Subject: 100G links for our switch racks

Hello,

We build switch and server racks and need a 2 m active optical cable: fibre cable with a QSFP28 plug fixed for good at each end. Our present links are too thick to route in a full rack. We expect to take 100,000 cables a year.

The plugs go into standard ports (SFF-8661, SFF-8679). The inserted body is 18.35 x 8.5 mm, within 0.1, in a cage opening of 18.65 x 8.8. The stop face lies 4.2 mm behind the nose tip, and the shoulders for the cage's two sprung flaps lie 29.6 mm behind the stop face. The card is 16.4 x 1.0 mm, with 19 contacts a side at 0.8 mm pitch, and its edge is 2.5 mm ahead of the stop face. A sprung heat sink on the cage rests on one broad face of the plug.

Each plug carries four lanes each way at 25.78 Gb/s and may draw 2.5 W at 3.3 V. The case can reach 70 °C. A rack with every port filled must still pass its radio emission test.

Technicians swap cables from the aisle with one hand, without tools, while the neighbouring ports are in use. Release should take no more than 25 N. Outside the port there is room for 21 mm of width and 14 mm of height, and the door limits the whole plug to 140 mm from the nose tip.

People also tug cables. 80 N along the cable must neither unlatch nor damage it, nor must 15 N sideways. We dress cables round a 35 mm radius close behind the plug.

Each plug needs a serial label of at least 35 x 14 mm. A failed cable is replaced whole.

We aim for a factory cost of 45 dollars a cable. Most of that will go on chips and optics, so housings and hardware for both plugs should stay under 6 dollars.

Regards,
Rack hardware purchasing

# The design

## What the port fixes, and what is left

Positions run from the nose tip (x) and from the cooled face (z). The port fixes the stop face at x = 4.2, the latch shoulders at 33.8 and the card edge at 1.7. I put the card's lower face at z = 5.25 and make the floor 0.9 thick, which leaves 4.35 mm for the optics between them.

Design loads sit a little above the brief's: 90 N along the cable, 20 N sideways at the anchor's end, and 30 N on the release. The cable's pull must never pass through the release, or a tug would unlatch the plug.

## Four choices that set the layout

| Question | Chosen | Rejected, and why |
| --- | --- | --- |
| How a hand releases it | Flexible tab behind the plug, pulling a slider | Side buttons: 21 mm of room leaves 1.3 mm beside the body, too little for a finger. A 30 mm bail swung upright needs 30 mm; there are 14. |
| How light gets from board to fibre | Moulded lens block with a 45° mirror | Fibres standing on the dies: a 30 mm bend needs about 30 mm of height; there are 4.35. |
| How the shells are made | Two zinc castings | Machining: at an assumed 2 minutes a piece and 1 dollar a minute, four shells cost 8 dollars, over the 6 allowed. |
| How the shells close | Hooks in front, two screws behind | Screws in front: the side walls there are 0.78 mm thick, and the screw is 1.6. |

## Letting go of the cage flaps

The slider is one strip of 0.4 mm stainless steel: two arms in side pockets, joined by a bridge under the rear block. Each flap drops into a dip in an arm, behind shoulders on both shells. The dip leaves 1.05 mm of depth. A chamfer takes 0.3 of it, so that a lifted flap rides off, and 0.75 mm of flat bite remains. Four lands of 1.8 x 0.75 carry the cable's pull: 90 / 5.4 = 17 MPa, if the flaps cover them. The slider is not in that path.

To release, the cam tips move back under the flaps. They rise 1.05 mm in 1.5, which is 35°. With its bend rounded, the ramp is at full height at x = 32.0. That point must reach the shoulder at 33.8, so 1.8 mm of travel is needed. The stroke is 2. Two fingers on the slider then meet lugs on the cover, and further pull draws the plug out.

Two springs of 0.25 wire, 1.4 outside, bring the slider back. With 24 active coils the rate is 70,000 x 0.25⁴ / (8 x 1.15³ x 24) = 0.94 N/mm. Free length is 11.3 and fitted length 9.5, so the pair gives 3.4 N at rest and 7.1 N at full stroke.

The tab's two arms pass either side of the cable boot, and its grip starts 103.5 mm from the nose, 31 mm behind the housing.

## Turning the light inside 4 mm

Lasers and photodiodes lie on the card's lower face. Over them, one clear moulding carries a row of lenses, a mirror, a second row of lenses and two guide pins for a standard 12-fibre MT ferrule. At an index of 1.64 a lens of 0.25 radius focuses at 0.25 / 0.64 = 0.39 mm, and this sets the height over the dies. One pin is round and places the ferrule. The other is cut to a diamond, so that it stops rotation without fighting small errors in pin pitch.

A spring clip presses the ferrule on with about 10 N. The ribbon behind it lies in a shallow bow at 30 mm radius, so that small movements of the anchor do not pull on the joint.

## Heat to one face, and a bead against noise

The cage cools one face only, so the dies face that side. A silicone strip on each side of the lens joins the board to a pedestal in the base. Each strip is 11.4 x 2.3 and squeezed from 0.5 to 0.4. At 5 W/mK the pair drops 2.5 x 0.0004 / (5 x 52 x 10⁻⁶) = 3.8 K, even if it carries all 2.5 W. A 1 mm pad on the other side, squeezed by 0.25, presses the board on its seats and takes some heat into the cover.

For emissions, the cover has deep skirts inside the side walls. They squeeze a 0.6 mm conductive bead by 0.15 on shelves of the base.

## Holding the cable

Pull passes from aramid yarn through a crimp ring into a zinc anchor, whose 10 x 6 flange sits in a socket of the base. The anchor's weakest section under the whole pull is at the first crimp groove, 3.4 outside and about 1.8 inside: 90 / 6.5 = 14 MPa.

The boot's flange is 8.4 across, about as much as the whole height of the inserted body. The housing therefore swells to 12.3 mm behind the port, and the slider's bridge passes under that block.

## Materials and processes at 200,000 plugs a year

| Piece | Material | Process, and what it asks |
| --- | --- | --- |
| Base, cover | Zinc, nickel plated | Die casting: draft, thin even walls, side slides in the base; base drilled and tapped |
| Slider | Stainless 304, half hard | Progressive die: one thickness, slits beside the fingers |
| Pull tab | TPU | Moulded over the slider's tails, through slots |
| Springs | Stainless 304 | Coiled |
| Board | FR4, 8 layers | Hard gold fingers; dies bonded and wired |
| Lens block | PPSU, clear | Injection moulding on diamond-turned inserts; a slide for pins and fibre-side lenses |
| Ferrule clip | Spring steel 301 | Notched and formed from strip |
| Anchor | Zinc, nickel plated | Die casting, parted through the axis, core pin in the bore |
| Crimp ring | Copper | Cut from soft tube |
| Boot | TPE | Moulded round a core pin |
| Strips, pad, label | Filled silicone; polyester | Die cut |

Bought: chips, laser and photodiode arrays, MT ferrule, fibre cable, M1.6 x 4 screws, gasket paste and the coil strap.

## Building a plug from the base up

1. Bond dies and lens block to the board.
2. Thread boot, ring and anchor on the cable, and pot the ferrule. Push the ferrule on its pins and clip it, then crimp the cable on its anchor and pull the boot over the ring.
3. Dispense the gaskets on the base. Drop the slider on 7 mm behind its place, where its bridge clears the base's end, and slide it home.
4. Add springs and thermal strips, then lay in board, anchor and boot together, with the pad on top.
5. Hook the cover in front, close it, push it home and drive two screws.
6. Apply the label, program, test and coil.

## Check against the brief

| Target | Verdict |
| --- | --- |
| Body 18.35 x 8.5 within 0.1 | Drawn to size; the screw heads stand 0.05 proud, making 8.55 there. The 0.05 left must cover castings, plating and heads: that stack has to be worked out, or the heads sunk deeper |
| Stop, shoulders, card | Sizes met: 4.2; 29.6; 2.5 ahead; 16.4 x 1.0. The 38 contacts are not drawn yet, nor are the controller with the memory that the port reads, and the chips' 1.8 V supply; the board needs them all |
| Room outside: 21 x 14, 140 long | Met: 18.9 x 12.3; 124 long, 126 with the tab pulled |
| Four lanes each way | To be tested |
| 2.5 W a plug | To be tested; 1.85 W expected, 1.76 of it in the chips and lasers |
| Case at 70 °C | To be tested; lasers estimated 10 K above the case |
| Emissions | Open: the 16.8 x 1.4 slot round the card lets radio noise through. Conductive beads must close it, from the bulkheads, cut back to make room, to ground strips on both faces of the board, joined by vias; then to be tested. The anchor's bore, under 2 mm wide and 10.6 long, lets next to none out |
| One hand, no tools | No tools: met, one straight pull. One hand between plugs in use: not shown; a mock-up must prove the fingers' room round the grip |
| Release within 25 N | To be tested; springs take 7.1 N, flaps and friction the rest |
| 80 N along, 15 N sideways | To be tested; the crimp decides |
| 35 mm cable radius | To be tested; a square turn from the boot's end reaches 106.5 + 35 + 1.5 = 143, past the door at 140, so the boot must bend too |
| Label 35 x 14 | Met: 40 x 15.6 |
| 2 m, 100,000 a year | Met by cut length; processes suit the volume. The cable is 3 mm thick; the present links' thickness must be asked, to compare |
| 45 dollars, 6 for hardware | Not costed; cast shells, a stamped one-piece slider and a one-piece lens serve it |

Trade-offs I accept:

- The guide pins must hold about 0.003 mm, which calls for a specialist optics moulder. The lens curve must also be checked against the moulded material's real index.
- The lens's gate needs a relief that takes about 5% of one thermal strip's seat.
- The anchor can turn about 1° in its socket.
- The plug is not watertight.

design.py (build123d, millimetres) builds the pieces and their assembly, and ends with product, the parts list, where each made piece names the folder of its shop programs. Its other words: bodies: what moves as one, the first standing still; joins: how the copies of a body hold; joints: a tree, each at 0 in the pose drawn; flexible: thin and springy; stops: copies that meet at the end of a range; springs: their two ends; cables: drawn only; order: each copy with the way it comes from, and how far; show: about six seconds of the product at work; set: formed after fitting; in_place: wound, tied or threaded where it sits; yearly: how many are made in a year; spec: the ratings, loads, sizes and flows of such a product; tools: tool points with their payload.

FILE: design.py
"""100G QSFP28 active optical cable: two plugs, label up, on 2 m of coiled fibre cable."""
from math import atan, cos, degrees, radians, sin, tan

from build123d import *


# In a plug, x runs from the nose to the cable, and z from the heat-sink face to the label.
# Faces that mate: QSFP module, SFF-8661
WIDTH, HEIGHT, LENGTH = 18.35, 8.5, 72.2
HALF = WIDTH / 2
STOP_X, STOP_DEPTH = 4.2, 1.4
STOP_HALF = 6.5
SHOULDER_X = STOP_X + 29.6
LET_GO_L, LET_GO_W = 0.8, 0.3  # chamfer on the shoulders: a lifted flap rides off it
CARD_X, CARD_HALF, CARD_T, CARD_Z = STOP_X - 2.5, 8.2, 1, 5.25

# Shells
DRAFT, END_DRAFT, ROOT_R, GAP, PLAY = 1.5, 1, 0.3, 0.05, 0.1
BLOCK_LOW, BLOCK_HIGH, BLOCK_X, LOW_RAMP_X, HIGH_RAMP_X = -2.3, 10, 61.3, 57.5, 59.4
FOOT_L, FOOT_W, RELIEF_X, RELIEF_RAMP = 3, 0.9, 19.7, 1.6
TONGUE_Z, LIP_X, LIP_HALF, LIP_T = 2.4, 2.2, 7.1, 0.65
MARK_X, MARK_Y, MARK_D, MARK_DEPTH = 3.8, 6.2, 2, 0.15
WALL_X, LEAD_IN_L, LEAD_IN_W = 8.2, 1.2, 0.3
HOOK_X, SEAM_Z, RAIL, NOTCH_X, NOTCH_HALF = 11.9, 6.1, 1.1, 31.4, 1.35
DECK_Z, NOTCH_TOP = HEIGHT - RAIL, HEIGHT / 2 + NOTCH_HALF
FLOAT = 0.25  # the hooks' ramps alone place the cover along x: it is pushed home on them, then screwed down
SEAM = [(HOOK_X - 0.5, HEIGHT), (HOOK_X, 8), (10.7, 6.5), (11, SEAM_Z), (NOTCH_X, SEAM_Z), (NOTCH_X, NOTCH_TOP), (SHOULDER_X + FLOAT, NOTCH_TOP), (SHOULDER_X + FLOAT, DECK_Z)]
TOE = tuple(Vector(SEAM[2]) * 0.8 + Vector(SEAM[1]) * 0.2)[:2]  # the cover's toe ends short of the hook's throat
COVER_SEAM = [(HOOK_X, HEIGHT), SEAM[1], TOE, *[(x + FLOAT, z) for x, z in SEAM[3:6]], (SHOULDER_X, NOTCH_TOP), (SHOULDER_X, DECK_Z)]
FRONT_HALF, MID_HALF, REAR_HALF, ROOM_END = 8.4, 6.9, 5.4, 70.9
ROOM = [(-5, FRONT_HALF), (29.6, FRONT_HALF), (31.1, MID_HALF), (52, MID_HALF), (53.5, REAR_HALF), (ROOM_END, REAR_HALF)]
FLOOR_Z, REAR_FLOOR_Z, ROOF_Z, BLOCK_ROOF_Z = 0.9, -1, 7.7, 8.8
FLOOR = [(-6, TONGUE_Z), (16.4, TONGUE_Z), (17.4, FLOOR_Z), (58, FLOOR_Z), (BLOCK_X, REAR_FLOOR_Z), (LENGTH, REAR_FLOOR_Z)]
BULKHEAD_X, CARD_GAP, RIB_T, SADDLE_HALF = 12.1, 0.2, 1.1, 4.9  # the gap takes a card of 1.0 +-0.1
POST_X, POST_D = 14.6, 1.5
SEATS = [(BULKHEAD_X, 16.5, 7.4, FRONT_HALF), (30.5, 34.5, 5.1, 5.8)]  # for the board's bare edges, from x to x and y to y
# The cover's skirts lap the seam, make it a deep beam, and press a conductive bead on shelves of the base
SKIRT_T, SKIRT_INSET, SKIRT_LEAD, SHELF, BEAD, BEAD_SQUEEZE = 0.6, 0.55, 1.4, 0.65, 0.6, 0.15
SKIRT = [(17.2, FRONT_HALF - SKIRT_INSET), *[(x - SKIRT_LEAD, y - SKIRT_INSET) for x, y in ROOM[1:-1]], (64, REAR_HALF - SKIRT_INSET)]
SCREWS, SCREW_FLOAT = [(56.3, y) for y in (-6.9, 6.9)], 0.2
SCREW_D, SCREW_PITCH, SCREW_L, HEAD_D, HEAD_H = 1.6, 0.35, 4, 2.8, 0.5  # miniature pan head screw M1.6 x 4, JCIS 10-70
HEAD_SINK, TAP_DEPTH, DRILL_DEPTH = 0.45, 4.2, 5
LABEL_X, LABEL_L, LABEL_W, LABEL_R, LABEL_T = 31.5, 40, 15.6, 0.5, 0.1

# Latch
SHEET, BEND_R, STROKE, RUN = 0.4, 0.4, 2, 0.15
ARM_Y, ARM_HALF = HALF - GAP - SHEET / 2, HEIGHT / 2 - RAIL - RUN
WALL_Y = ARM_Y - SHEET / 2 - PLAY
CAM_X, CAM_L, DIP, DIP_X, SLOPE_X, JOGGLE_X, JOGGLE = 32.2, 1.5, 1, 38.5, 42.3, 72.5, 0.5
TAIL_END, TAIL_TOP = 79, 6.6
KEYS_X, KEY_Z, KEY_W, KEY_L = (75.2, 77.4), 3.9, 1, 3.4  # slots that the tab is moulded through
ARM_PATH = [(NOTCH_X + PLAY, ARM_Y + GAP), (CAM_X, ARM_Y + GAP), (CAM_X + CAM_L, ARM_Y - DIP), (DIP_X, ARM_Y - DIP), (SLOPE_X, ARM_Y),
            (JOGGLE_X, ARM_Y), (JOGGLE_X + 0.7, ARM_Y - JOGGLE), (TAIL_END, ARM_Y - JOGGLE)]
TOE_IN = 1  # degrees: the arms are bent in so much further, and the springs bow them out again
BRIDGE_X, BRIDGE_END = 65.3, 71.8
BRIDGE_PATH = [(0, BLOCK_LOW + SHEET / 2), (ARM_Y, BLOCK_LOW + SHEET / 2), (ARM_Y, 0)]
FIT_TRAVEL = LENGTH - BRIDGE_X + PLAY  # the slider drops on so far back, and slides home
FINGER_X, FINGER_W = 58.1, 2.2
FINGER_SLIT = 0.5  # room for a punch on each side of the finger
SPRING_X, SPRING_Y, SPRING_Z, SPRING_D, SPRING_WIRE, SPRING_L = FINGER_X + FINGER_W, 6.9, 6.4, 1.4, 0.25, 9.5
PILOT_L, PILOT_W, CUP_X = 2.2, 0.6, SPRING_X + FIT_TRAVEL + PLAY  # a spring stands on the finger's pilot, and in a cup of the base
FINGER_PATH = [(ARM_Y, HEIGHT / 2), (ARM_Y, SPRING_Z), (SPRING_Y - SPRING_D / 2 + GAP, SPRING_Z)]
POCKET_HALF = SPRING_D / 2 + PLAY

# Pull tab
TAB_X, TAB_HALF, TAB_T, TAB_ARM, TAB_R = 73.5, 9.45, 2.4, 2, 0.6
CHEEK_END, CHEEK_TOP, KNEE_X, TAB_END = 79.8, 7.9, 82.5, 124
TAB_SIDE = [(101, TAB_HALF), (107, 7.6), (116, TAB_HALF), (TAB_END, TAB_HALF)]
GRIP_L, WAIST_R, END_R, RIM, PANEL = 20.5, 8, 4.5, 1.3, 0.7
CHEVRON = [(0, 0), (-3, -5.5), (-1.7, -5.5), (1.3, 0), (-1.7, 5.5), (-3, 5.5)]
CHEVRONS, CHEVRON_X, CHEVRON_PITCH = 3, 113, 3.3
TAB_MARKS = [(108, 0), (120.5, -5), (120.5, 5)]

# Cable entry
CABLE_D, AXIS_Z, BOOT_R, BOOT_END = 3, 3.9, 3.4, 106.5
BOOT = [(78, BOOT_R), (86, 3.15), (94, 2.8), (102, 2.2), (BOOT_END, 2.1)]
SLOT_X, SLOT_PITCH, SLOT_W, SLOT_FLOORS = 86, 2.8, 0.8, [2.1] * 4 + [1] * 3
ANCHOR_X, ANCHOR_FLANGE, ANCHOR_D, ANCHOR_BORE = 65.9, (1.5, 10, 6), 3.8, 1.6
ANCHOR_MID, SOCKET_L = ANCHOR_X + ANCHOR_FLANGE[0] / 2, 3.8  # the base's socket keys the flange against twist and pull
RING_X, RING_WALL, RING_L, GROOVES_X, GROOVE = 69, 0.3, 7.5, (1.2, 3.2), 0.2
RING_D, ANCHOR_L = ANCHOR_D + 2 * RING_WALL, RING_X + RING_L - ANCHOR_X
CRIMP_SEAT = [(0, ANCHOR_D / 2), *[(x + dx, ANCHOR_D / 2 - GROOVE * (abs(dx) < 0.5)) for x in GROOVES_X for dx in (-0.6, -0.3, 0.3, 0.6)]]
SPIGOT_X, SPIGOT_D, POTTED_L = 4.5, 3, 6.6  # the jacket's slit end lies on the spigot; the fibres are potted inside it
BOOT_X, BOOT_FLANGE_D, BOOT_FLANGE_END = 68.9, 8.4, ROOM_END - 2 * PLAY  # trapped between socket and rear wall
BOOT_GRIP_R = RING_D / 2 - PLAY  # the boot is stretched over the ring
BOOT_BORE = [(BOOT_END, CABLE_D / 2), (SLOT_X, CABLE_D / 2 + PLAY), (RING_X + RING_L + 0.5, BOOT_GRIP_R), (BOOT_X, BOOT_GRIP_R)]

# Board and optics
CARD_L, BEVEL, BEVEL_L = 41, 30, 0.5
CARD_SIDE = [(0, CARD_HALF), (15, CARD_HALF), (15, 7.3), (26, 7.3), (27.5, 5.8), (CARD_L, 5.8)]  # from its edge; it narrows between the skirts
OPTIC_X, OPTIC_Z = 26, 3.5  # where lens and ferrule meet: the origin of both, and of their clip
LENS_L, LENS_W, LENS_H, LENS_WALL, LENS_WEB, DIE_ROOM_HALF, DIE_ROOM_END = 7.5, 9.2, 3.25, 1.1, 1.1, 3.9, -1.1
LENS_FOOT = CARD_Z - OPTIC_Z
MIRROR_X, MIRROR_TOP, MIRROR_FOOT = -2, 0.3, -0.7
LENSLET_R, LENSLET_SAG, INDEX = 0.25, 0.03, 1.64
STAND_OFF = round(LENSLET_R / (INDEX - 1), 2) + LENSLET_SAG
FIBRES, FIBRE_PITCH = 12, 0.25
RIBBON_W, RIBBON_T, RIBBON_R = FIBRES * FIBRE_PITCH, 0.3, 30
RIBBON_BOW = [(14.6, 0), (27.2, 3.75), (39.8, AXIS_Z - OPTIC_Z)]  # holds 0.45 of slack
BUNDLE_W = 1.2  # the loose fibres, where they pass the anchor
CHIP, CHIP_X, CHIP_Y = (1.6, 3, 0.25), 21.4, 1.75
ARRAY, ARRAY_X, ARRAY_Y = (1.2, 1.5, 0.25), OPTIC_X + MIRROR_X, 4 * FIBRE_PITCH
DIE_ROOM = ARRAY[2] + STAND_OFF
MT_L, MT_W, MT_H, MT_HOLE, MT_PIN_PITCH = 8, 6.4, 2.5, 0.7, 4.6  # MT ferrule, IEC 61754-5
MT_FLANGE, MT_BOOT, MT_LEAD_IN = (2, 7, 3), (2, 4, 1.6), 0.08
PIN_D, PIN_L, PIN_TIP, PIN_TAPER = 0.695, 1.6, 0.4, 20  # the fibres need the pins to about 0.003, as an optics moulder holds them
PIN_DIAMOND = [(-0.3, 0), (0, -0.45), (0.3, 0), (0, 0.45)]  # trims one pin to two lands of 0.15, which take up the scatter of the pitch
GATE_X, GATE_W, GATE_ROOM = -LENS_L / 2, 2, 0.7  # the lens is gated on the receiver's side, and its vestige has this room
# The clip presses the ferrule on the lens with 10 N, as an MT joint asks (7.8 to 11.8)
CLIP_T, CLIP_R, CLIP_W, CLIP_FORK, FORK_X, CLIP_Z, CLIP_BITE = 0.25, 1, 8, 4.4, 6.8, -2.4, 0.3
CLIP_LEAN, CLIP_LEG, CLIP_TIP, CLIP_CATCH, CLIP_LEAD_IN = 30, 3, 1.2, 0.2, 0.4

# Heat: a strip on each side of the lens leads it into the base, under the cage's heat sink.
# The pad behind the dies presses the board on its seats, and leads a third through the cover.
STRIP_X, STRIP_Y, STRIP, STRIP_SQUEEZE = 21.7, 6.1, (11.4, 2.3, 0.5), 0.1
PAD_X, PAD, PAD_SQUEEZE, PAD_R = 22, (9, 6.6, 1), 0.25, 0.5
PEDESTAL_Z = CARD_Z - STRIP[2] + STRIP_SQUEEZE

NEAR = Location((0, 0, 0), (0, degrees(atan(BLOCK_LOW / BLOCK_X)), 0))
FAR = Location((-34, 158, 0), (0, 0, 11)) * NEAR
STRAP_W, STRAP_T, STRAP_R, STRAND_R = 10, 0.9, 4.8, 2.55
STRAP = Plane((191, 119, 6.2), x_dir=(0, 0, 1), z_dir=(-5, 9, 0))
COIL = [[(141, 11, 8), (178, 39, 6), (202, 77, 7)],  # the cable between its passes under the strap
        [(155, 155, 7.5), (117, 165, 4), (74, 143, 2), (55, 92, 1.5), (85, 44, 1.5), (137, 30, 1.5), (181, 50, 2)],
        [(155, 155, 2), (112, 159, 1.5), (84, 143, 1.5), (70, 98, 1.5), (97, 53, 1.5), (137, 41, 2), (179, 55, 1.5)],
        [(150, 149, 5), (108, 155, 4.5), (75, 134, 4.5), (68, 88, 3.5), (98, 55, 5.5), (138, 45, 8), (188, 72, 3.5)],
        [(148, 147, 9), (108, 154, 7.5), (74, 135, 7.5), (68, 96, 7), (100, 57, 8.5), (135, 43, 12), (192, 74, 5)],
        [(155, 155, 5), (124, 174, 2), (90, 178.5, 8.5)]]

FROM_X = (Align.MIN, Align.CENTER, Align.CENTER)


def both_sides(points):
    """A closed outline from the points of its +y half."""
    return [(x, -y) for x, y in points] + points[::-1]


def span(x0, x1, y0, y1):
    """The corners of a rectangle between limits."""
    return [(x0, y0), (x1, y0), (x1, y1), (x0, y1)]


def lean(height, angle=END_DRAFT):
    return height * tan(radians(angle))


def strip(path, inner_radius, thickness):
    """The section of a bent strip, from its middle line."""
    with BuildSketch() as section:
        with BuildLine():
            FilletPolyline(*path, radius=inner_radius + thickness / 2)
        trace(line_width=thickness)
    return section.sketch


def boot_seat():
    """What both shells leave free for the boot."""
    with BuildPart() as seat:
        with BuildSketch(Plane.YZ.offset(BOOT_X)):
            with Locations((0, AXIS_Z)):
                Circle(BOOT_R)
        extrude(amount=LENGTH - BOOT_X)
    return seat.part


def make_base(tapped=True):
    bridge_z = BLOCK_LOW + SHEET + RUN
    with BuildPart() as base:
        # One half, mirrored at the end
        with BuildSketch(Plane.XZ):
            Polygon((0, 0), (LOW_RAMP_X, 0), (BLOCK_X, BLOCK_LOW), (BRIDGE_X, BLOCK_LOW), (BRIDGE_X, bridge_z), (LENGTH, bridge_z),
                    (LENGTH - lean(DECK_Z - bridge_z), DECK_Z), *SEAM[::-1], (WALL_X, HEIGHT), (WALL_X, TONGUE_Z), (0, TONGUE_Z), align=None)
        extrude(amount=-HALF)
        # The room, down to a stepped floor and the gasket's shelf, and the rear wall's opening for the cover's saddle
        with BuildPart(mode=Mode.SUBTRACT) as hollow:
            with BuildSketch(Plane.XY.offset(HEIGHT)) as room:
                Polygon(*both_sides(ROOM), align=None)
                fillet(room.vertices(), 1)
            extrude(amount=BLOCK_LOW - HEIGHT, taper=DRAFT)
            with BuildSketch(Plane.XZ):
                Polygon(*FLOOR[::-1], (FLOOR[0][0], -HEIGHT), (LENGTH, -HEIGHT), align=None)
            extrude(amount=HALF, both=True, mode=Mode.SUBTRACT)
            with BuildSketch(Plane.XY.offset(TONGUE_Z)):
                edge = [(x, y - SHELF) for x, y in ((BULKHEAD_X, SKIRT[0][1]), *SKIRT[1:-1], (ANCHOR_X, SKIRT[-1][1]))]
                Polygon(*edge, (ANCHOR_X, WIDTH), (BULKHEAD_X, WIDTH), align=None)
            extrude(amount=-HEIGHT, taper=-DRAFT, mode=Mode.SUBTRACT)
            # In it stand the bulkhead under the card, a thermal strip's pedestal, the anchor's socket, and the board's seats
            for x, y, length, width, top in ((BULKHEAD_X, 0, RIB_T, WIDTH, CARD_Z - CARD_GAP), (STRIP_X, STRIP_Y, *STRIP[:2], PEDESTAL_Z), (ANCHOR_MID, 0, SOCKET_L, WIDTH, DECK_Z)):
                with BuildSketch(Plane.XY.offset(top)):
                    with Locations((x, y)):
                        Rectangle(length, width)
                extrude(amount=BLOCK_LOW - top, taper=-DRAFT, mode=Mode.SUBTRACT)
            with BuildSketch(Plane.XY.offset(CARD_Z)):
                for seat in SEATS:
                    Polygon(*span(*seat), align=None)
            extrude(amount=-CARD_Z, taper=-DRAFT, mode=Mode.SUBTRACT)
            split(bisect_by=Plane.XZ, keep=Keep.BOTTOM)
            fillet(hollow.edges().filter_by(lambda e: e.bounding_box().max.Z < FLOOR_Z + GAP and e.center().X > WALL_X and e.center().Y > 1), ROOT_R)
        with BuildSketch(Plane.XY.offset(AXIS_Z)):
            with Locations((LENGTH, 0)):
                Rectangle(4 * RIB_T, 2 * (SADDLE_HALF + PLAY))
        extrude(amount=DECK_Z - AXIS_Z, taper=-DRAFT, mode=Mode.SUBTRACT)
        add(boot_seat(), mode=Mode.SUBTRACT)
        # The socket's slot for the anchor's flange, and its notch for the neck
        with BuildSketch(Plane.XY.offset(AXIS_Z - ANCHOR_FLANGE[2] / 2)):
            with Locations((ANCHOR_MID, 0)):
                Rectangle(*[size + 2 * PLAY for size in ANCHOR_FLANGE[:2]])
        extrude(amount=HEIGHT, taper=-DRAFT, mode=Mode.SUBTRACT)
        with BuildSketch(Plane.YZ.offset(ANCHOR_MID)):
            neck = ANCHOR_D / 2 + PLAY
            with Locations((0, AXIS_Z)):
                Circle(neck)
                Polygon((-neck, 0), (neck, 0), (neck + lean(HEIGHT, DRAFT), HEIGHT), (-neck - lean(HEIGHT, DRAFT), HEIGHT), align=None)
        extrude(amount=SOCKET_L, both=True, mode=Mode.SUBTRACT)
        # Post for the board
        with BuildSketch(Plane.XY.offset(CARD_Z)):
            with Locations((POST_X, CARD_HALF)):
                Circle(POST_D / 2)
        extrude(amount=SEAM_Z - CARD_Z)
        # Nose: recess in front of the hard stop, relief beside it, lead-in, ejector mark
        with BuildSketch():
            Polygon(*span(0, STOP_X, 0, HALF - FOOT_W), align=None)
        extrude(amount=STOP_DEPTH, mode=Mode.SUBTRACT)
        with BuildSketch(Plane.XZ.offset(-STOP_HALF)):
            Polygon((FOOT_L, 0), (RELIEF_X + RELIEF_RAMP, 0), (RELIEF_X, STOP_DEPTH), (FOOT_L, STOP_DEPTH), align=None)
        extrude(amount=STOP_HALF - HALF, mode=Mode.SUBTRACT)
        with BuildSketch(Plane.XY.offset(TONGUE_Z)):
            Polygon((WALL_X, HALF - LEAD_IN_W), (WALL_X + LEAD_IN_L, HALF), (WALL_X, HALF), align=None)
        extrude(amount=HEIGHT, mode=Mode.SUBTRACT)
        with Locations((MARK_X, MARK_Y, TONGUE_Z)):
            Hole(MARK_D / 2, MARK_DEPTH)
        # Behind the latch shoulder: pocket for the slider's arm, notch for its cam, way for its bridge, pocket and cup for the spring
        with BuildSketch(Plane.XY.offset(RAIL)):
            Polygon((SHOULDER_X, WALL_Y - DIP), (DIP_X + FIT_TRAVEL, WALL_Y - DIP), (SLOPE_X + FIT_TRAVEL, WALL_Y), (LENGTH, WALL_Y),
                    (LENGTH, HALF), (SHOULDER_X - LET_GO_L, HALF), (SHOULDER_X, HALF - LET_GO_W), align=None)
        extrude(amount=HEIGHT, mode=Mode.SUBTRACT)
        with BuildSketch(Plane.XY.offset(HEIGHT / 2)):
            Polygon(*span(NOTCH_X, SHOULDER_X, WALL_Y - DIP, HALF), align=None)
        extrude(amount=NOTCH_HALF, both=True, mode=Mode.SUBTRACT)
        with BuildSketch(Plane.YZ.offset(BRIDGE_X)):
            Polygon((WALL_Y - BEND_R, bridge_z), (HALF, bridge_z), (HALF, RAIL), (WALL_Y, RAIL), (WALL_Y, bridge_z + BEND_R), align=None)
        extrude(amount=LENGTH - BRIDGE_X, mode=Mode.SUBTRACT)
        with BuildSketch(Plane.XY.offset(SPRING_Z - POCKET_HALF)):
            Polygon(*span(FINGER_X - PLAY, CUP_X, SPRING_Y, HALF), align=None)
            Polygon(*span(FINGER_X - PLAY, SPRING_X + SPRING_L, SPRING_Y - POCKET_HALF, SPRING_Y + POCKET_HALF), align=None)
        extrude(amount=HEIGHT, mode=Mode.SUBTRACT)
        mirror(about=Plane.XZ)
        # Relief in one pedestal for the lens block's gate
        with BuildSketch(Plane.XY.offset(TONGUE_Z)):
            with Locations((OPTIC_X + GATE_X, -LENS_W / 2)):
                RectangleRounded(GATE_W + 2 * GATE_ROOM, 2 * GATE_ROOM, ROOT_R)
        extrude(amount=CARD_Z - TONGUE_Z, taper=-DRAFT, mode=Mode.SUBTRACT)
        if tapped:
            with Locations(*[(x, y, DECK_Z) for x, y in SCREWS]):
                Hole(SCREW_D / 2, TAP_DEPTH)
                Hole((SCREW_D - SCREW_PITCH) / 2, DRILL_DEPTH)
    return base.part

def make_cover():
    card_top, inside = CARD_Z + CARD_T, FRONT_HALF - PLAY
    with BuildPart() as cover:
        with BuildSketch(Plane.XZ):
            Polygon(*COVER_SEAM, (LENGTH, DECK_Z), (LENGTH - lean(BLOCK_HIGH - DECK_Z), BLOCK_HIGH), (BLOCK_X, BLOCK_HIGH), (HIGH_RAMP_X, HEIGHT), align=None)
        extrude(amount=HALF, both=True)
        with BuildSketch(Plane.XY.offset(NOTCH_TOP)):
            Polygon((SHOULDER_X - LET_GO_L, HALF), (SHOULDER_X, HALF - LET_GO_W), (SHOULDER_X, HALF), align=None)
            mirror(about=Plane.XZ)
        extrude(amount=DECK_Z - NOTCH_TOP, mode=Mode.SUBTRACT)
        # The room between the skirts, and a hollow for the boot's flange
        with BuildSketch(Plane.XY.offset(ROOF_Z)):
            Polygon(*both_sides([(0, inside), (SKIRT[0][0] + PLAY, inside), (SKIRT[0][0] + PLAY, SKIRT[0][1]), *SKIRT[1:-1], (SKIRT[-1][0] - PLAY, SKIRT[-1][1])]), align=None)
        extrude(amount=AXIS_Z - ROOF_Z, taper=-DRAFT, mode=Mode.SUBTRACT)
        with BuildSketch(Plane.XY.offset(TONGUE_Z + BEAD - BEAD_SQUEEZE)):
            add(strip(SKIRT, ROOT_R, SKIRT_T))
            mirror(about=Plane.XZ)
        extrude(amount=ROOF_Z - TONGUE_Z - BEAD + 2 * BEAD_SQUEEZE, taper=-DRAFT)
        fillet(cover.edges().filter_by(lambda e: abs(e.center().Z - ROOF_Z) < GAP and SKIRT[0][0] + RIB_T < e.center().X < SKIRT[-1][0] - RIB_T), ROOT_R)
        with BuildSketch(Plane.XY.offset(BLOCK_ROOF_Z)):
            with Locations(((BOOT_X + BOOT_FLANGE_END) / 2 - FLOAT, 0)):
                RectangleRounded(BOOT_FLANGE_END - BOOT_X + 4 * FLOAT, BOOT_FLANGE_D, 0.6)
        extrude(amount=AXIS_Z - BLOCK_ROOF_Z, taper=-DRAFT, mode=Mode.SUBTRACT)
        # The lip over the card, twice as thick between the base's hooks
        with BuildSketch(Plane.XY.offset(HEIGHT)) as lip:
            Polygon(*both_sides([(LIP_X, LIP_HALF), (WALL_X, LIP_HALF), (WALL_X, inside), (BULKHEAD_X, inside)]), align=None)
            fillet(lip.vertices().filter_by(lambda v: abs(v.Y) < LIP_HALF + PLAY), 0.6)
        extrude(amount=-LIP_T)
        with BuildSketch(Plane.XY.offset(HEIGHT)):
            Polygon(*span(WALL_X, BULKHEAD_X, -inside, inside), align=None)
        extrude(amount=-2 * LIP_T)
        # Bulkhead, keepers over the board's seats, pedestal for the thermal pad
        with BuildSketch(Plane.XY.offset(card_top + CARD_GAP)):
            with Locations((BULKHEAD_X, 0)):
                Rectangle(RIB_T, 2 * inside)
            for x0, x1, y, _ in SEATS:
                Polygon(*span(x0, x1 + RIB_T, y, y + RIB_T), align=None)
            mirror(about=Plane.XZ)
        extrude(amount=ROOF_Z - card_top, taper=-DRAFT)
        with BuildSketch(Plane.XY.offset(card_top + PAD[2] - PAD_SQUEEZE)):
            with Locations((PAD_X, 0)):
                RectangleRounded(PAD[0] + PAD_R, PAD[1] + PAD_R, PAD_R)
        extrude(amount=PAD[2], taper=-10)
        # Lugs that wall the springs in and stop the slider's fingers
        with BuildSketch(Plane.YZ.offset(SPRING_X + STROKE)) as lugs:
            Polygon(*span(SPRING_Y + POCKET_HALF, WALL_Y, SPRING_Z - SPRING_D / 2, DECK_Z), align=None)
            mirror(about=Plane.YZ)
            chamfer(lugs.vertices().group_by(Axis.Y)[0], 2 * PLAY)
        extrude(amount=CUP_X - SPRING_X - STROKE - 2 * FLOAT)
        # A rib over the flat of the anchor's flange, and a saddle over the boot
        for x, bottom in ((ANCHOR_MID, AXIS_Z + ANCHOR_FLANGE[2] / 2 + PLAY), (ROOM_END + RIB_T / 2, AXIS_Z + GAP)):
            with BuildSketch(Plane.XY.offset(bottom)):
                with Locations((x, 0)):
                    Rectangle(RIB_T, 2 * SADDLE_HALF)
            extrude(amount=BLOCK_ROOF_Z - bottom, taper=-DRAFT)
        add(boot_seat(), mode=Mode.SUBTRACT)
        # Label recess and screw holes
        with BuildSketch(Plane.XY.offset(HEIGHT)):
            with Locations((LABEL_X, 0)):
                RectangleRounded(LABEL_L + 2 * PLAY, LABEL_W + 2 * PLAY, LABEL_R + PLAY)
        extrude(amount=-LABEL_T, mode=Mode.SUBTRACT)
        with Locations(*[(x, y, HEIGHT) for x, y in SCREWS]):
            CounterBoreHole(SCREW_D / 2 + SCREW_FLOAT, HEAD_D / 2 + SCREW_FLOAT, HEAD_SINK)
    return cover.part


def make_gasket():
    with BuildPart() as gasket:
        with BuildSketch():
            add(strip(SKIRT, ROOT_R, BEAD))
        extrude(amount=BEAD / 2, both=True)
    return gasket.part


def arm_outline():
    """A slider arm seen from the side, down to the bridge's bend."""
    middle, tip, front = HEIGHT / 2, ARM_PATH[0][0], SHOULDER_X + 3 * PLAY
    low, high, cam = middle - ARM_HALF, middle + ARM_HALF, NOTCH_HALF - RUN
    bend, slit = BLOCK_LOW + SHEET + BEND_R, SPRING_Z - SHEET / 2 - BEND_R - FINGER_SLIT / 2
    return [(BRIDGE_END, bend), (BRIDGE_END, low), (TAIL_END, low), (TAIL_END, TAIL_TOP), (LENGTH, TAIL_TOP), (LENGTH, high),
            (SPRING_X + FINGER_SLIT, high), (SPRING_X + FINGER_SLIT, slit), (FINGER_X - FINGER_SLIT, slit), (FINGER_X - FINGER_SLIT, high),
            (front, high), (front, middle + cam), (tip, middle + cam), (tip, middle - cam), (front, middle - cam), (front, low),
            (BRIDGE_X, low), (BRIDGE_X, bend)]


def make_slider():
    with BuildPart() as slider:
        # One arm: the cage's flap drops into its dip, and its cam lifts the flap out
        with BuildSketch(Plane.XY.offset(BLOCK_LOW)):
            add(strip(ARM_PATH, BEND_R, SHEET))
        extrude(amount=HEIGHT - BLOCK_LOW)
        with BuildSketch(Plane.XZ) as side:
            Polygon(*arm_outline(), align=None)
            fillet(side.vertices().filter_by(lambda v: v.Y > 0), SHEET / 2)
            with Locations(*[(x, KEY_Z) for x in KEYS_X]):
                SlotOverall(KEY_L, KEY_W, rotation=90, mode=Mode.SUBTRACT)
        extrude(amount=-HALF, mode=Mode.INTERSECT)
        # Half of the bridge, and the finger with the pilot for its spring
        for start, end, path in ((BRIDGE_X, BRIDGE_END, BRIDGE_PATH), (FINGER_X, SPRING_X, FINGER_PATH)):
            with BuildSketch(Plane.YZ.offset(start)):
                add(strip(path, BEND_R, SHEET))
            extrude(amount=end - start)
        with Locations((SPRING_X, SPRING_Y, SPRING_Z)):
            Box(PILOT_L, PILOT_W, SHEET, align=FROM_X)
        fillet(slider.edges(Select.LAST).filter_by(Axis.Z).group_by(Axis.X)[-1], SHEET / 2)
        mirror(about=Plane.XZ)
    return slider.part


def make_pull_tab():
    """One moulding for both plugs."""
    grip_x = TAB_END - GRIP_L
    with BuildSketch() as outline:
        Polygon(*both_sides([(TAB_X - 1, TAB_HALF), *TAB_SIDE]), align=None)
        fillet(outline.vertices().filter_by_position(Axis.X, KNEE_X, TAB_END - 1), WAIST_R)
        fillet(outline.vertices().group_by(Axis.X)[-1], END_R)
    with BuildPart() as tab:
        with BuildSketch():
            add(outline.sketch)
            with Locations((grip_x, 0)):
                RectangleRounded(grip_x, 2 * (TAB_HALF - TAB_ARM), END_R, align=(Align.MAX, Align.CENTER), mode=Mode.SUBTRACT)
        extrude(amount=HEIGHT, taper=END_DRAFT)
        with BuildSketch(Plane.XZ) as side:
            Polygon((TAB_X, 0), (TAB_END + 1, 0), (TAB_END + 1, TAB_T), (KNEE_X, TAB_T), (CHEEK_END, CHEEK_TOP), (TAB_X + lean(CHEEK_TOP), CHEEK_TOP), align=None)
            for corner, radius in (((KNEE_X, TAB_T), 3), ((CHEEK_END, CHEEK_TOP), 1.2)):
                fillet(side.vertices().sort_by_distance(corner)[0], radius)
        extrude(amount=WIDTH, both=True, mode=Mode.INTERSECT)
        fillet(tab.edges(), TAB_R)
        # A panel sinks in behind the window, and leaves a rim and three chevrons
        with BuildPart(mode=Mode.SUBTRACT):
            with BuildSketch():
                offset(outline.sketch, -RIM, mode=Mode.ADD)
                with Locations(*[(CHEVRON_X + k * CHEVRON_PITCH, 0) for k in range(CHEVRONS)]):
                    Polygon(*CHEVRON, align=None, mode=Mode.SUBTRACT)
            extrude(amount=HEIGHT)
            with BuildSketch(Plane.XZ):
                Polygon((grip_x - 3, TAB_T + PANEL), (grip_x, TAB_T - PANEL), (TAB_END, TAB_T - PANEL), (TAB_END, TAB_T + PANEL), align=None)
            extrude(amount=WIDTH, both=True, mode=Mode.INTERSECT)
        with Locations(*[(x, y, TAB_T - PANEL) for x, y in TAB_MARKS]):  # ejector marks
            Hole(MARK_D / 2, MARK_DEPTH)
        add(make_slider(), mode=Mode.SUBTRACT)
    return tab.part


def make_boot():
    with BuildPart() as boot:
        with BuildSketch():
            with BuildLine():
                Polyline(BOOT[-1], *BOOT_BORE, (BOOT_X, BOOT_FLANGE_D / 2), (BOOT_FLANGE_END, BOOT_FLANGE_D / 2), (BOOT_FLANGE_END, BOOT_R), BOOT[0])
                Spline(*BOOT)
            make_face()
        revolve(axis=Axis.X)
        # Pairs of slots, each a quarter turn on; the last ones reach the cable
        for k, floor in enumerate(SLOT_FLOORS):
            with Locations(Plane.YZ.offset(SLOT_X + k * SLOT_PITCH)):
                with PolarLocations(floor, 2, 90 + 90 * k):
                    Box(BOOT_R, 2 * BOOT_R, SLOT_W, align=FROM_X, mode=Mode.SUBTRACT)
    return boot.part


def make_anchor():
    thick, wide, high = ANCHOR_FLANGE
    seat = [*CRIMP_SEAT, (SPIGOT_X, ANCHOR_D / 2), (SPIGOT_X, SPIGOT_D / 2), (RING_L, SPIGOT_D / 2)]
    with BuildPart() as anchor:
        with BuildSketch(Plane.YZ):
            RectangleRounded(wide, high, 0.8)
        extrude(amount=thick)
        with BuildSketch():
            Polygon((0, ANCHOR_D / 2), (0, 0), (ANCHOR_L, 0), *[(RING_X - ANCHOR_X + x, r) for x, r in seat[::-1]], align=None)
        revolve(axis=Axis.X)
        with BuildSketch(Plane.YZ.offset(ANCHOR_L)):
            Circle(ANCHOR_BORE / 2)
        extrude(amount=-ANCHOR_L, taper=-END_DRAFT, mode=Mode.SUBTRACT)
    return anchor.part


def make_crimp_ring():
    """As crimped: it presses the aramid yarn into the anchor's grooves, and the jacket on its spigot."""
    bore = [*CRIMP_SEAT, (RING_L, ANCHOR_D / 2)]
    with BuildPart() as ring:
        with BuildSketch():
            Polygon(*bore, *[(x, r + RING_WALL) for x, r in bore[::-1]], align=None)
        revolve(axis=Axis.X)
    return ring.part


def make_board():
    with BuildPart() as board:
        with BuildSketch() as outline:
            Polygon(*both_sides(CARD_SIDE), align=None)
            fillet(outline.vertices().filter_by(lambda v: v.X == CARD_SIDE[2][0] and abs(v.Y) < CARD_HALF), 0.5)
            with Locations((POST_X - CARD_X, CARD_HALF), (POST_X - CARD_X, -CARD_HALF)):
                Circle(POST_D / 2 + PLAY, mode=Mode.SUBTRACT)
        extrude(amount=CARD_T)
    return board.part


def make_die(size):
    with BuildPart() as die:
        Box(*size, align=(Align.CENTER, Align.CENTER, Align.MAX))
    return die.part


def make_lens():
    back, groove, front, inside = LENS_FOOT - LENS_H, LENS_FOOT - DIE_ROOM - LENS_WEB, LENS_WALL - LENS_L, LENS_W / 2 - LENS_WALL
    with BuildPart() as lens:
        with BuildSketch(Plane.XY.offset(LENS_FOOT)):
            Polygon(*span(-LENS_L, 0, -LENS_W / 2, LENS_W / 2), align=None)
        extrude(amount=-LENS_H)
        chamfer(lens.edges().group_by(Axis.Z)[0], CLIP_LEAD_IN)
        # Room for the dies; a groove whose 45 degree face is the mirror
        with BuildSketch(Plane.XY.offset(LENS_FOOT)):
            Polygon(*span(front, DIE_ROOM_END, -DIE_ROOM_HALF, DIE_ROOM_HALF), align=None)
        extrude(amount=-DIE_ROOM, taper=5, mode=Mode.SUBTRACT)
        with BuildSketch(Plane.XZ) as pocket:
            Polygon((front, back), (DIE_ROOM_END, back), *[(MIRROR_X - z, z) for z in (MIRROR_FOOT, MIRROR_TOP)], (MIRROR_X - 2 * MIRROR_TOP, groove), (front + PLAY, groove), align=None)
            fillet(pocket.vertices().filter_by(lambda v: v.Y > back + GAP), 0.15)
        extrude(amount=inside, both=True, mode=Mode.SUBTRACT)
        fillet(lens.edges(Select.LAST).filter_by(lambda e: abs(abs(e.center().Y) - inside) < GAP and e.center().Z > back + GAP), PLAY)
        fillet(lens.edges().filter_by(lambda e: abs(e.center().Z - LENS_FOOT + DIE_ROOM) < GAP), 0.3)
        # A seat that the clip's front jaw snaps into
        with BuildSketch(Plane.XZ.shift_origin((-LENS_L, 0, 0))):
            Polygon((0, -1), (CLIP_CATCH, -0.6), (CLIP_CATCH, LENS_FOOT), (0, LENS_FOOT), align=None)
        extrude(amount=CLIP_W / 2 + PLAY, both=True, mode=Mode.SUBTRACT)
        # A row of lenses over the dies, and one in a recess before the fibres
        Box(2 * STAND_OFF, RIBBON_W + 4 * PLAY, 0.8, mode=Mode.SUBTRACT)
        sink = LENSLET_R - LENSLET_SAG
        with Locations((MIRROR_X, 0, LENS_FOOT - DIE_ROOM - sink), (-STAND_OFF - sink, 0, 0)):
            with GridLocations(0, FIBRE_PITCH, 1, FIBRES):
                Sphere(LENSLET_R, rotation=(0, 135, 0))
        # Guide pins with coned tips: a round one places the ferrule, a diamond one keeps it from turning
        for start, end, taper in ((0, PIN_L - PIN_TIP, 0), (PIN_L - PIN_TIP, PIN_L, PIN_TAPER)):
            with BuildSketch(Plane.YZ.offset(start)):
                with GridLocations(MT_PIN_PITCH, 0, 2, 1):
                    Circle(PIN_D / 2)
            extrude(amount=end - start, taper=taper)
        with BuildSketch(Plane.YZ):
            with Locations((MT_PIN_PITCH / 2, 0)):
                Circle(PIN_D)
                Polygon(*PIN_DIAMOND, align=None, mode=Mode.SUBTRACT)
        extrude(amount=PIN_L, mode=Mode.SUBTRACT)
    return lens.part


def make_ferrule():
    with BuildPart() as ferrule:
        Box(MT_L, MT_W, MT_H, align=FROM_X)
        with Locations((MT_L, 0, 0)):
            Box(*MT_FLANGE, align=(Align.MAX, Align.CENTER, Align.CENTER))
            Box(*MT_BOOT, align=FROM_X)
        with BuildSketch(Plane.YZ):
            Rectangle(RIBBON_W + GAP, RIBBON_T + GAP)
            with GridLocations(MT_PIN_PITCH, 0, 2, 1):
                Circle(MT_HOLE / 2)
        extrude(amount=MT_L + MT_BOOT[0], mode=Mode.SUBTRACT)
        chamfer(ferrule.edges().filter_by(GeomType.CIRCLE).group_by(Axis.X)[0], MT_LEAD_IN)
    return ferrule.part


def make_ribbon():
    end, axis = ANCHOR_X + ANCHOR_L - OPTIC_X, AXIS_Z - OPTIC_Z
    with BuildPart() as ribbon:
        with BuildSketch(Plane.XZ):
            add(strip([(0, 0), *RIBBON_BOW, (end, axis)], RIBBON_R, RIBBON_T))
        extrude(amount=RIBBON_W, both=True)
        with BuildSketch():
            Polygon(*both_sides([(0, RIBBON_W / 2), (RIBBON_BOW[0][0], RIBBON_W / 2), (RIBBON_BOW[-1][0], BUNDLE_W / 2), (end, BUNDLE_W / 2)]), align=None)
        extrude(amount=HEIGHT, both=True, mode=Mode.INTERSECT)
        # The epoxy that pots the fibres in the anchor is drawn with them
        with BuildSketch(Plane.YZ.offset(end)):
            with Locations((0, axis)):
                Circle((ANCHOR_BORE - GAP) / 2)
        extrude(amount=-POTTED_L, taper=-END_DRAFT)
    return ribbon.part


def clip_path():
    """The middle of the clip's strip: at each end a jaw leans in to a nose at the fibres' height, and flares out. It is drawn as it springs free."""
    back, angle = CLIP_Z + CLIP_T / 2, radians(CLIP_LEAN)
    nose = CLIP_T / 2 - (CLIP_R + CLIP_T / 2) * (1 / cos(angle) - 1) - CLIP_BITE
    jaw = [(nose + CLIP_LEG * sin(angle), back), (nose, back + CLIP_LEG * cos(angle)), (nose + CLIP_TIP * sin(angle), back + (CLIP_LEG + CLIP_TIP) * cos(angle))]
    return [(CLIP_CATCH - LENS_L - x, z) for x, z in jaw[::-1]] + [(MT_L + x, z) for x, z in jaw]


def make_clip():
    with BuildPart() as clip:
        with BuildSketch(Plane.XZ):
            add(strip(clip_path(), CLIP_R, CLIP_T))
        extrude(amount=CLIP_W / 2, both=True)
        # The rear jaw is forked round the ferrule's boot
        with BuildSketch():
            with Locations((FORK_X, 0)):
                RectangleRounded(MT_L, CLIP_FORK, 2 * CLIP_T, align=FROM_X[:2])
        extrude(amount=MT_L, both=True, mode=Mode.SUBTRACT)
    return clip.part


def make_thermal_pad(size):
    with BuildPart() as pad:
        with BuildSketch():
            RectangleRounded(*size[:2], PAD_R)
        extrude(amount=size[2])
    return pad.part


def make_label():
    with BuildPart() as label:
        with BuildSketch():
            RectangleRounded(LABEL_L, LABEL_W, LABEL_R)
        extrude(amount=LABEL_T)
    return label.part


def make_spring():
    with BuildPart() as spring:
        with BuildSketch():
            Circle(SPRING_D / 2)
            Circle(SPRING_D / 2 - SPRING_WIRE, mode=Mode.SUBTRACT)
        extrude(amount=SPRING_L)
    return spring.part


def make_screw():
    with BuildPart() as screw:
        with BuildSketch(Plane.XZ) as section:
            Polygon((0, HEAD_H), (0, -SCREW_L), (SCREW_D / 2 - 0.2, -SCREW_L), (SCREW_D / 2, 0.2 - SCREW_L), (SCREW_D / 2, 0), (HEAD_D / 2, 0), (HEAD_D / 2, HEAD_H), align=None)
            fillet(section.vertices().sort_by_distance((HEAD_D, HEAD_H))[0], 0.2)
        revolve(axis=Axis.Z)
        for plane in (Plane.XZ, Plane.YZ):
            with BuildSketch(plane):
                Polygon((-0.85, HEAD_H), (-0.25, -0.3), (0.25, -0.3), (0.85, HEAD_H), align=None)
            extrude(amount=0.2, both=True, mode=Mode.SUBTRACT)
    return screw.part

def make_strap():
    step = (STRAP_T + GAP) / 2
    with BuildPart() as strap:
        with BuildSketch():
            with BuildLine():
                for k, sweep_angle in enumerate((180, 180, 180, 100)):
                    CenterArc((k % 2 * step, 0), STRAP_R + k * step, 180 * k, sweep_angle)
            trace(line_width=STRAP_T)
        extrude(amount=STRAP_W / 2, both=True)
    return strap.part


if __name__ == "__main__":
    plugs, optic = (NEAR, FAR), Location((OPTIC_X, 0, OPTIC_Z))
    base, cover, slider, boot, anchor, ring = make_base(), make_cover(), make_slider(), make_boot(), make_anchor(), make_crimp_ring()
    board, lens, ferrule, ribbon, clip, chip, array = make_board(), make_lens(), make_ferrule(), make_ribbon(), make_clip(), make_die(CHIP), make_die(ARRAY)
    pad, heat_strip, gasket, tab, label, spring, screw = make_thermal_pad(PAD), make_thermal_pad(STRIP), make_gasket(), make_pull_tab(), make_label(), make_spring(), make_screw()
    assembly = Compound(children=[
        *[plug * base for plug in plugs],  # Base
        *[plug * cover for plug in plugs],  # Cover
        *[plug * slider for plug in plugs],  # Latch slider
        *[plug * tab for plug in plugs],  # Pull tab
        *[plug * Location((SPRING_X, y, SPRING_Z), (0, 90, 0)) * spring for plug in plugs for y in (-SPRING_Y, SPRING_Y)],  # Spring
        *[plug * Location((x, y, HEIGHT - HEAD_SINK)) * screw for plug in plugs for x, y in SCREWS],  # Screw
        *[plug * Location((LABEL_X, 0, HEIGHT - LABEL_T)) * label for plug in plugs],  # Label
        *[plug * Location((CARD_X, 0, CARD_Z + CARD_T), (180, 0, 0)) * board for plug in plugs],  # Board
        *[plug * Location((CHIP_X, CHIP_Y, CARD_Z)) * chip for plug in plugs],  # Laser driver
        *[plug * Location((CHIP_X, -CHIP_Y, CARD_Z)) * chip for plug in plugs],  # Amplifier
        *[plug * Location((ARRAY_X, ARRAY_Y, CARD_Z)) * array for plug in plugs],  # Laser array
        *[plug * Location((ARRAY_X, -ARRAY_Y, CARD_Z)) * array for plug in plugs],
        *[plug * optic * lens for plug in plugs],  # Lens block
        *[plug * optic * ferrule for plug in plugs],  # Ferrule
        *[plug * optic * ribbon for plug in plugs],  # Fibre ribbon
        *[plug * optic * clip for plug in plugs],  # Ferrule clip
        *[plug * Location((PAD_X, 0, CARD_Z + CARD_T)) * pad for plug in plugs],  # Thermal pad
        *[plug * Location((STRIP_X, y, PEDESTAL_Z)) * heat_strip for plug in plugs for y in (-STRIP_Y, STRIP_Y)],  # Thermal strip
        *[plug * Location((0, 0, TONGUE_Z + BEAD / 2), (turn, 0, 0)) * gasket for plug in plugs for turn in (180, 0)],  # Shielding gasket
        *[plug * Location((ANCHOR_X, 0, AXIS_Z)) * anchor for plug in plugs],  # Cable anchor
        *[plug * Location((RING_X, 0, AXIS_Z)) * ring for plug in plugs],  # Crimp ring
        *[plug * Location((0, 0, AXIS_Z)) * boot for plug in plugs],  # Boot
        STRAP.location * make_strap(),  # Coil strap-1
    ])

ENDS = [(1, "near", NEAR), (2, "far", FAR)]
DIES = ["Laser driver", "Amplifier", "Laser array", "Photodiode array"]
# The dies are also wire-bonded, and the crimp holds yarn and jacket; wires, yarn and the jacket's end are not drawn
JOINS = [*[(name, "Board", "glue") for name in (*DIES, "Lens block")], ("Fibre ribbon", "Ferrule", "glue"), ("Fibre ribbon", "Cable anchor", "glue"),
         ("Pull tab", "Latch slider", "overmould"), ("Ferrule clip", "Lens block", "snap"), ("Crimp ring", "Cable anchor", "crimp"), ("Label", "Cover", "glue"),
         ("Thermal pad", "Board", "glue")]  # pads and strips stick by their own tack, and the shells squeeze them


def at(plug, x, y, z):
    return list((plug * Location((x, y, z))).position)


def way(plug, x, y, z):
    return list(Vector(at(plug, x, y, z)) - plug.position)


def cable_run():
    """From anchor to anchor: four turns, and five strands under the strap."""
    points, tail = ([Vector(at(plug, x, 0, AXIS_Z)) for x in (ANCHOR_X + ANCHOR_L, BOOT_END - 4, BOOT_END)] for plug in (NEAR, FAR))
    for turn, angle in zip(COIL, map(radians, range(36, 360, 72))):
        points += [*map(Vector, turn), *(STRAP.from_local_coords((STRAND_R * cos(angle), STRAND_R * sin(angle), z)) for z in (-STRAP_W / 2, STRAP_W / 2))]
    points += [*map(Vector, COIL[-1]), *tail[::-1]]
    ways = [(b - a) / (b - a).length ** 2 for a, b in zip(points, points[1:])]
    return [["frame", list(point), list((a + b).normalized())] for point, a, b in zip(points, ways[:1] + ways, ways + ways[-1:])]


def steps(n, plug):
    """The order of assembly of one plug."""
    # "poured" is insert moulding or dispensing; boot, ring and anchor are threaded on the cable before the ferrule is potted
    up, down, back = way(plug, 0, 0, 1), way(plug, 0, 0, -1), way(plug, 1, 0, 0)
    put = lambda name, side, travel: {"put": [f"{name}-{n}"], "from": side, "travel": travel}
    pair = lambda name: {"put": [f"{name}-{2 * n - 1}", f"{name}-{2 * n}"], "from": up, "travel": 10}
    return [
        put("Base", up, 15),
        {"put": [f"Shielding gasket-{2 * n - 1}", f"Shielding gasket-{2 * n}"], "in_place": "poured"},
        {"group": f"latch {n}", "steps": [{"put": [f"Latch slider-{n}"]}, {"put": [f"Pull tab-{n}"], "in_place": "poured"}]},
        {"put": [f"@latch {n}"], "path": [way(plug, FIT_TRAVEL, 0, 0), way(plug, 0, 0, 15)]},
        pair("Spring"),
        pair("Thermal strip"),
        {"group": f"engine {n}", "steps": [
            {"put": [f"Board-{n}"]}, *[put(die, down, 5) for die in DIES], put("Lens block", down, 8), put("Ferrule", back, 15), put("Fibre ribbon", back, 30),
            put("Ferrule clip", down, 8), put("Cable anchor", back, 15), put("Crimp ring", back, 12), put("Boot", back, 12)]},
        {"put": [f"@engine {n}"], "from": up, "travel": 15},
        put("Thermal pad", up, 5),
        {"put": [f"Cover-{n}"], "turn": {"at": at(plug, COVER_SEAM[3][0], 0, BLOCK_ROOF_Z), "axis": way(plug, 0, -1, 0), "angle": 8}, "path": [way(plug, 0.8, 0, 1), way(plug, 0, 0, 12)]},
        pair("Screw"),
        put("Label", up, 5)]


product = {
    "name": "100G QSFP28 active optical cable",
    "yearly": 100000,
    "pieces": {
        "Base": {"folder": "base", "material": "zinc", "finish": "nickel"},
        "Cover": {"folder": "cover", "material": "zinc", "finish": "nickel"},
        "Latch slider": {"folder": "latch_slider", "material": "stainless steel 304", "finish": "stainless steel"},  # half hard, yield 760 MPa
        "Pull tab": {"folder": "pull_tab", "material": "TPU", "finish": "black plastic"},
        "Spring": {"folder": "spring", "material": "stainless steel 304", "finish": "stainless steel"},
        "Label": {"folder": "label", "material": "PET", "finish": "#ffffff plastic"},
        "Board": {"folder": "board", "material": "FR4", "finish": "green plastic"},  # low-loss laminate
        "Lens block": {"folder": "lens_block", "material": "PPSU", "finish": "clear"},
        "Ferrule clip": {"folder": "ferrule_clip", "material": "stainless spring steel 301", "finish": "stainless steel", "flexible": True},
        "Thermal pad": {"folder": "thermal_pad", "material": "silicone", "finish": "grey rubber"},  # soft, ceramic-filled, 5 W/mK
        "Thermal strip": {"folder": "thermal_strip", "material": "silicone", "finish": "grey rubber"},  # as the pad
        "Cable anchor": {"folder": "cable_anchor", "material": "zinc", "finish": "nickel"},
        "Crimp ring": {"folder": "crimp_ring", "material": "copper", "finish": "copper", "set": True},
        "Boot": {"folder": "boot", "material": "TPE", "finish": "black rubber"},
        "Screw": {"bought": "miniature pan head screw M1.6 x 4, head 2.8 x 0.5, cross recess, with locking patch", "material": "stainless steel 304", "finish": "stainless steel",
                  "threads": [{"male": True, "d": SCREW_D, "pitch": SCREW_PITCH, "from": [0, 0, -SCREW_PITCH], "to": [0, 0, -SCREW_L]}]},
        "Shielding gasket": {"bought": "form-in-place EMI gasket, nickel-graphite silicone, bead 0.6", "material": "silicone", "finish": "dark grey rubber", "grams": 0.03},
        "Laser driver": {"bought": "4 x 25 Gb/s VCSEL driver chip with clock recovery, bare die, 3.3 V and 1.8 V, 0.85 W", "finish": "dark grey plastic", "grams": 0.003},
        "Amplifier": {"bought": "4 x 25 Gb/s transimpedance amplifier chip with clock recovery, bare die, 3.3 V and 1.8 V, 0.85 W", "finish": "dark grey plastic", "grams": 0.003},
        "Laser array": {"bought": "1 x 4 VCSEL array 850 nm on a ceramic carrier, 0.06 W", "finish": "gold", "grams": 0.002},
        "Photodiode array": {"bought": "1 x 4 PIN photodiode array 850 nm on a ceramic carrier", "finish": "gold", "grams": 0.002},
        "Ferrule": {"bought": "MT ferrule, 12 fibres, with its boot", "material": "PPS-GF40", "finish": "black plastic", "grams": 0.25},
        "Fibre ribbon": {"bought": "12-fibre OM3 ribbon, the stripped end of the cable", "finish": "#9fd8e8 plastic", "grams": 0.03, "flexible": True},
        "Coil strap": {"bought": "hook-and-loop band 10 x 60", "material": "fabric", "finish": "black fabric", "grams": 0.3, "flexible": True},
    },
    # Only the cable joins the two plugs; both count as the frame
    "bodies": {"frame": ["Base-1"], **{f"{end} latch": [f"Latch slider-{n}", f"Pull tab-{n}"] for n, end, _ in ENDS}},
    "joins": [[f"{a}-{n}", f"{b}-{n}", how] for n in (1, 2) for a, b, how in JOINS]
    + [[f"{name}-{2 * n - k}", f"Base-{n}", "glue"] for name in ("Thermal strip", "Shielding gasket") for n in (1, 2) for k in (0, 1)],
    "joints": [{"name": f"{end} release", "type": "slide", "on": "frame", "moves": f"{end} latch", "at": at(plug, BRIDGE_X, 0, HEIGHT / 2),
                "axis": way(plug, 1, 0, 0), "range": [0, STROKE]} for _, end, plug in ENDS],
    "stops": [{"joint": f"{end} release", "at": travel, "between": [f"Latch slider-{n}", f"{shell}-{n}"]}
              for n, end, _ in ENDS for travel, shell in ((0, "Base"), (STROKE, "Cover"))],
    "springs": [{"copy": f"Spring-{2 * n - 1 + k}", "from": [f"{end} latch", at(plug, SPRING_X, y, SPRING_Z)], "to": ["frame", at(plug, SPRING_X + SPRING_L, y, SPRING_Z)]}
                for n, end, plug in ENDS for k, y in enumerate((-SPRING_Y, SPRING_Y))],
    # Bought: 12 OM3 fibres in aramid and a halogen-free jacket. Fibre 1 ends as fibre 12.
    "cables": [{"d": CABLE_D, "finish": "#8fdcc0 plastic", "through": cable_run()}],
    "order": [step for n, _, plug in ENDS for step in steps(n, plug)] + [{"put": ["Coil strap-1"], "in_place": "wound"}],
    "show": [{"move": {f"{end} release": travel}, "seconds": seconds} for _ in range(2) for _, end, _ in ENDS for travel, seconds in ((STROKE, 1), (0, 0.5))],
    "spec": {"mates": [["Base-1", "QSFP module"], ["Ferrule-1", "MT ferrule"]],
             "swap": {"pull": way(NEAR, 1, 0, 0), "grip": "Pull tab-1", "release": "near release", "tools": False},
             "volts": 3.3, "watts": 2 * 2.5,  # the rating of two plugs; each draws 1.85 W
             "loads": [{"on": "Pull tab-1", "newtons": 30, "way": way(NEAR, 1, 0, 0), "at": at(NEAR, TAB_END - GRIP_L / 2, 0, TAB_T / 2)},
                       {"on": "Cable anchor-1", "newtons": 90, "way": way(NEAR, 1, 0, 0)},
                       {"on": "Cable anchor-1", "newtons": 20, "way": way(NEAR, 0, 0, 1), "at": at(NEAR, ANCHOR_X + ANCHOR_L, 0, AXIS_Z)}]},
}
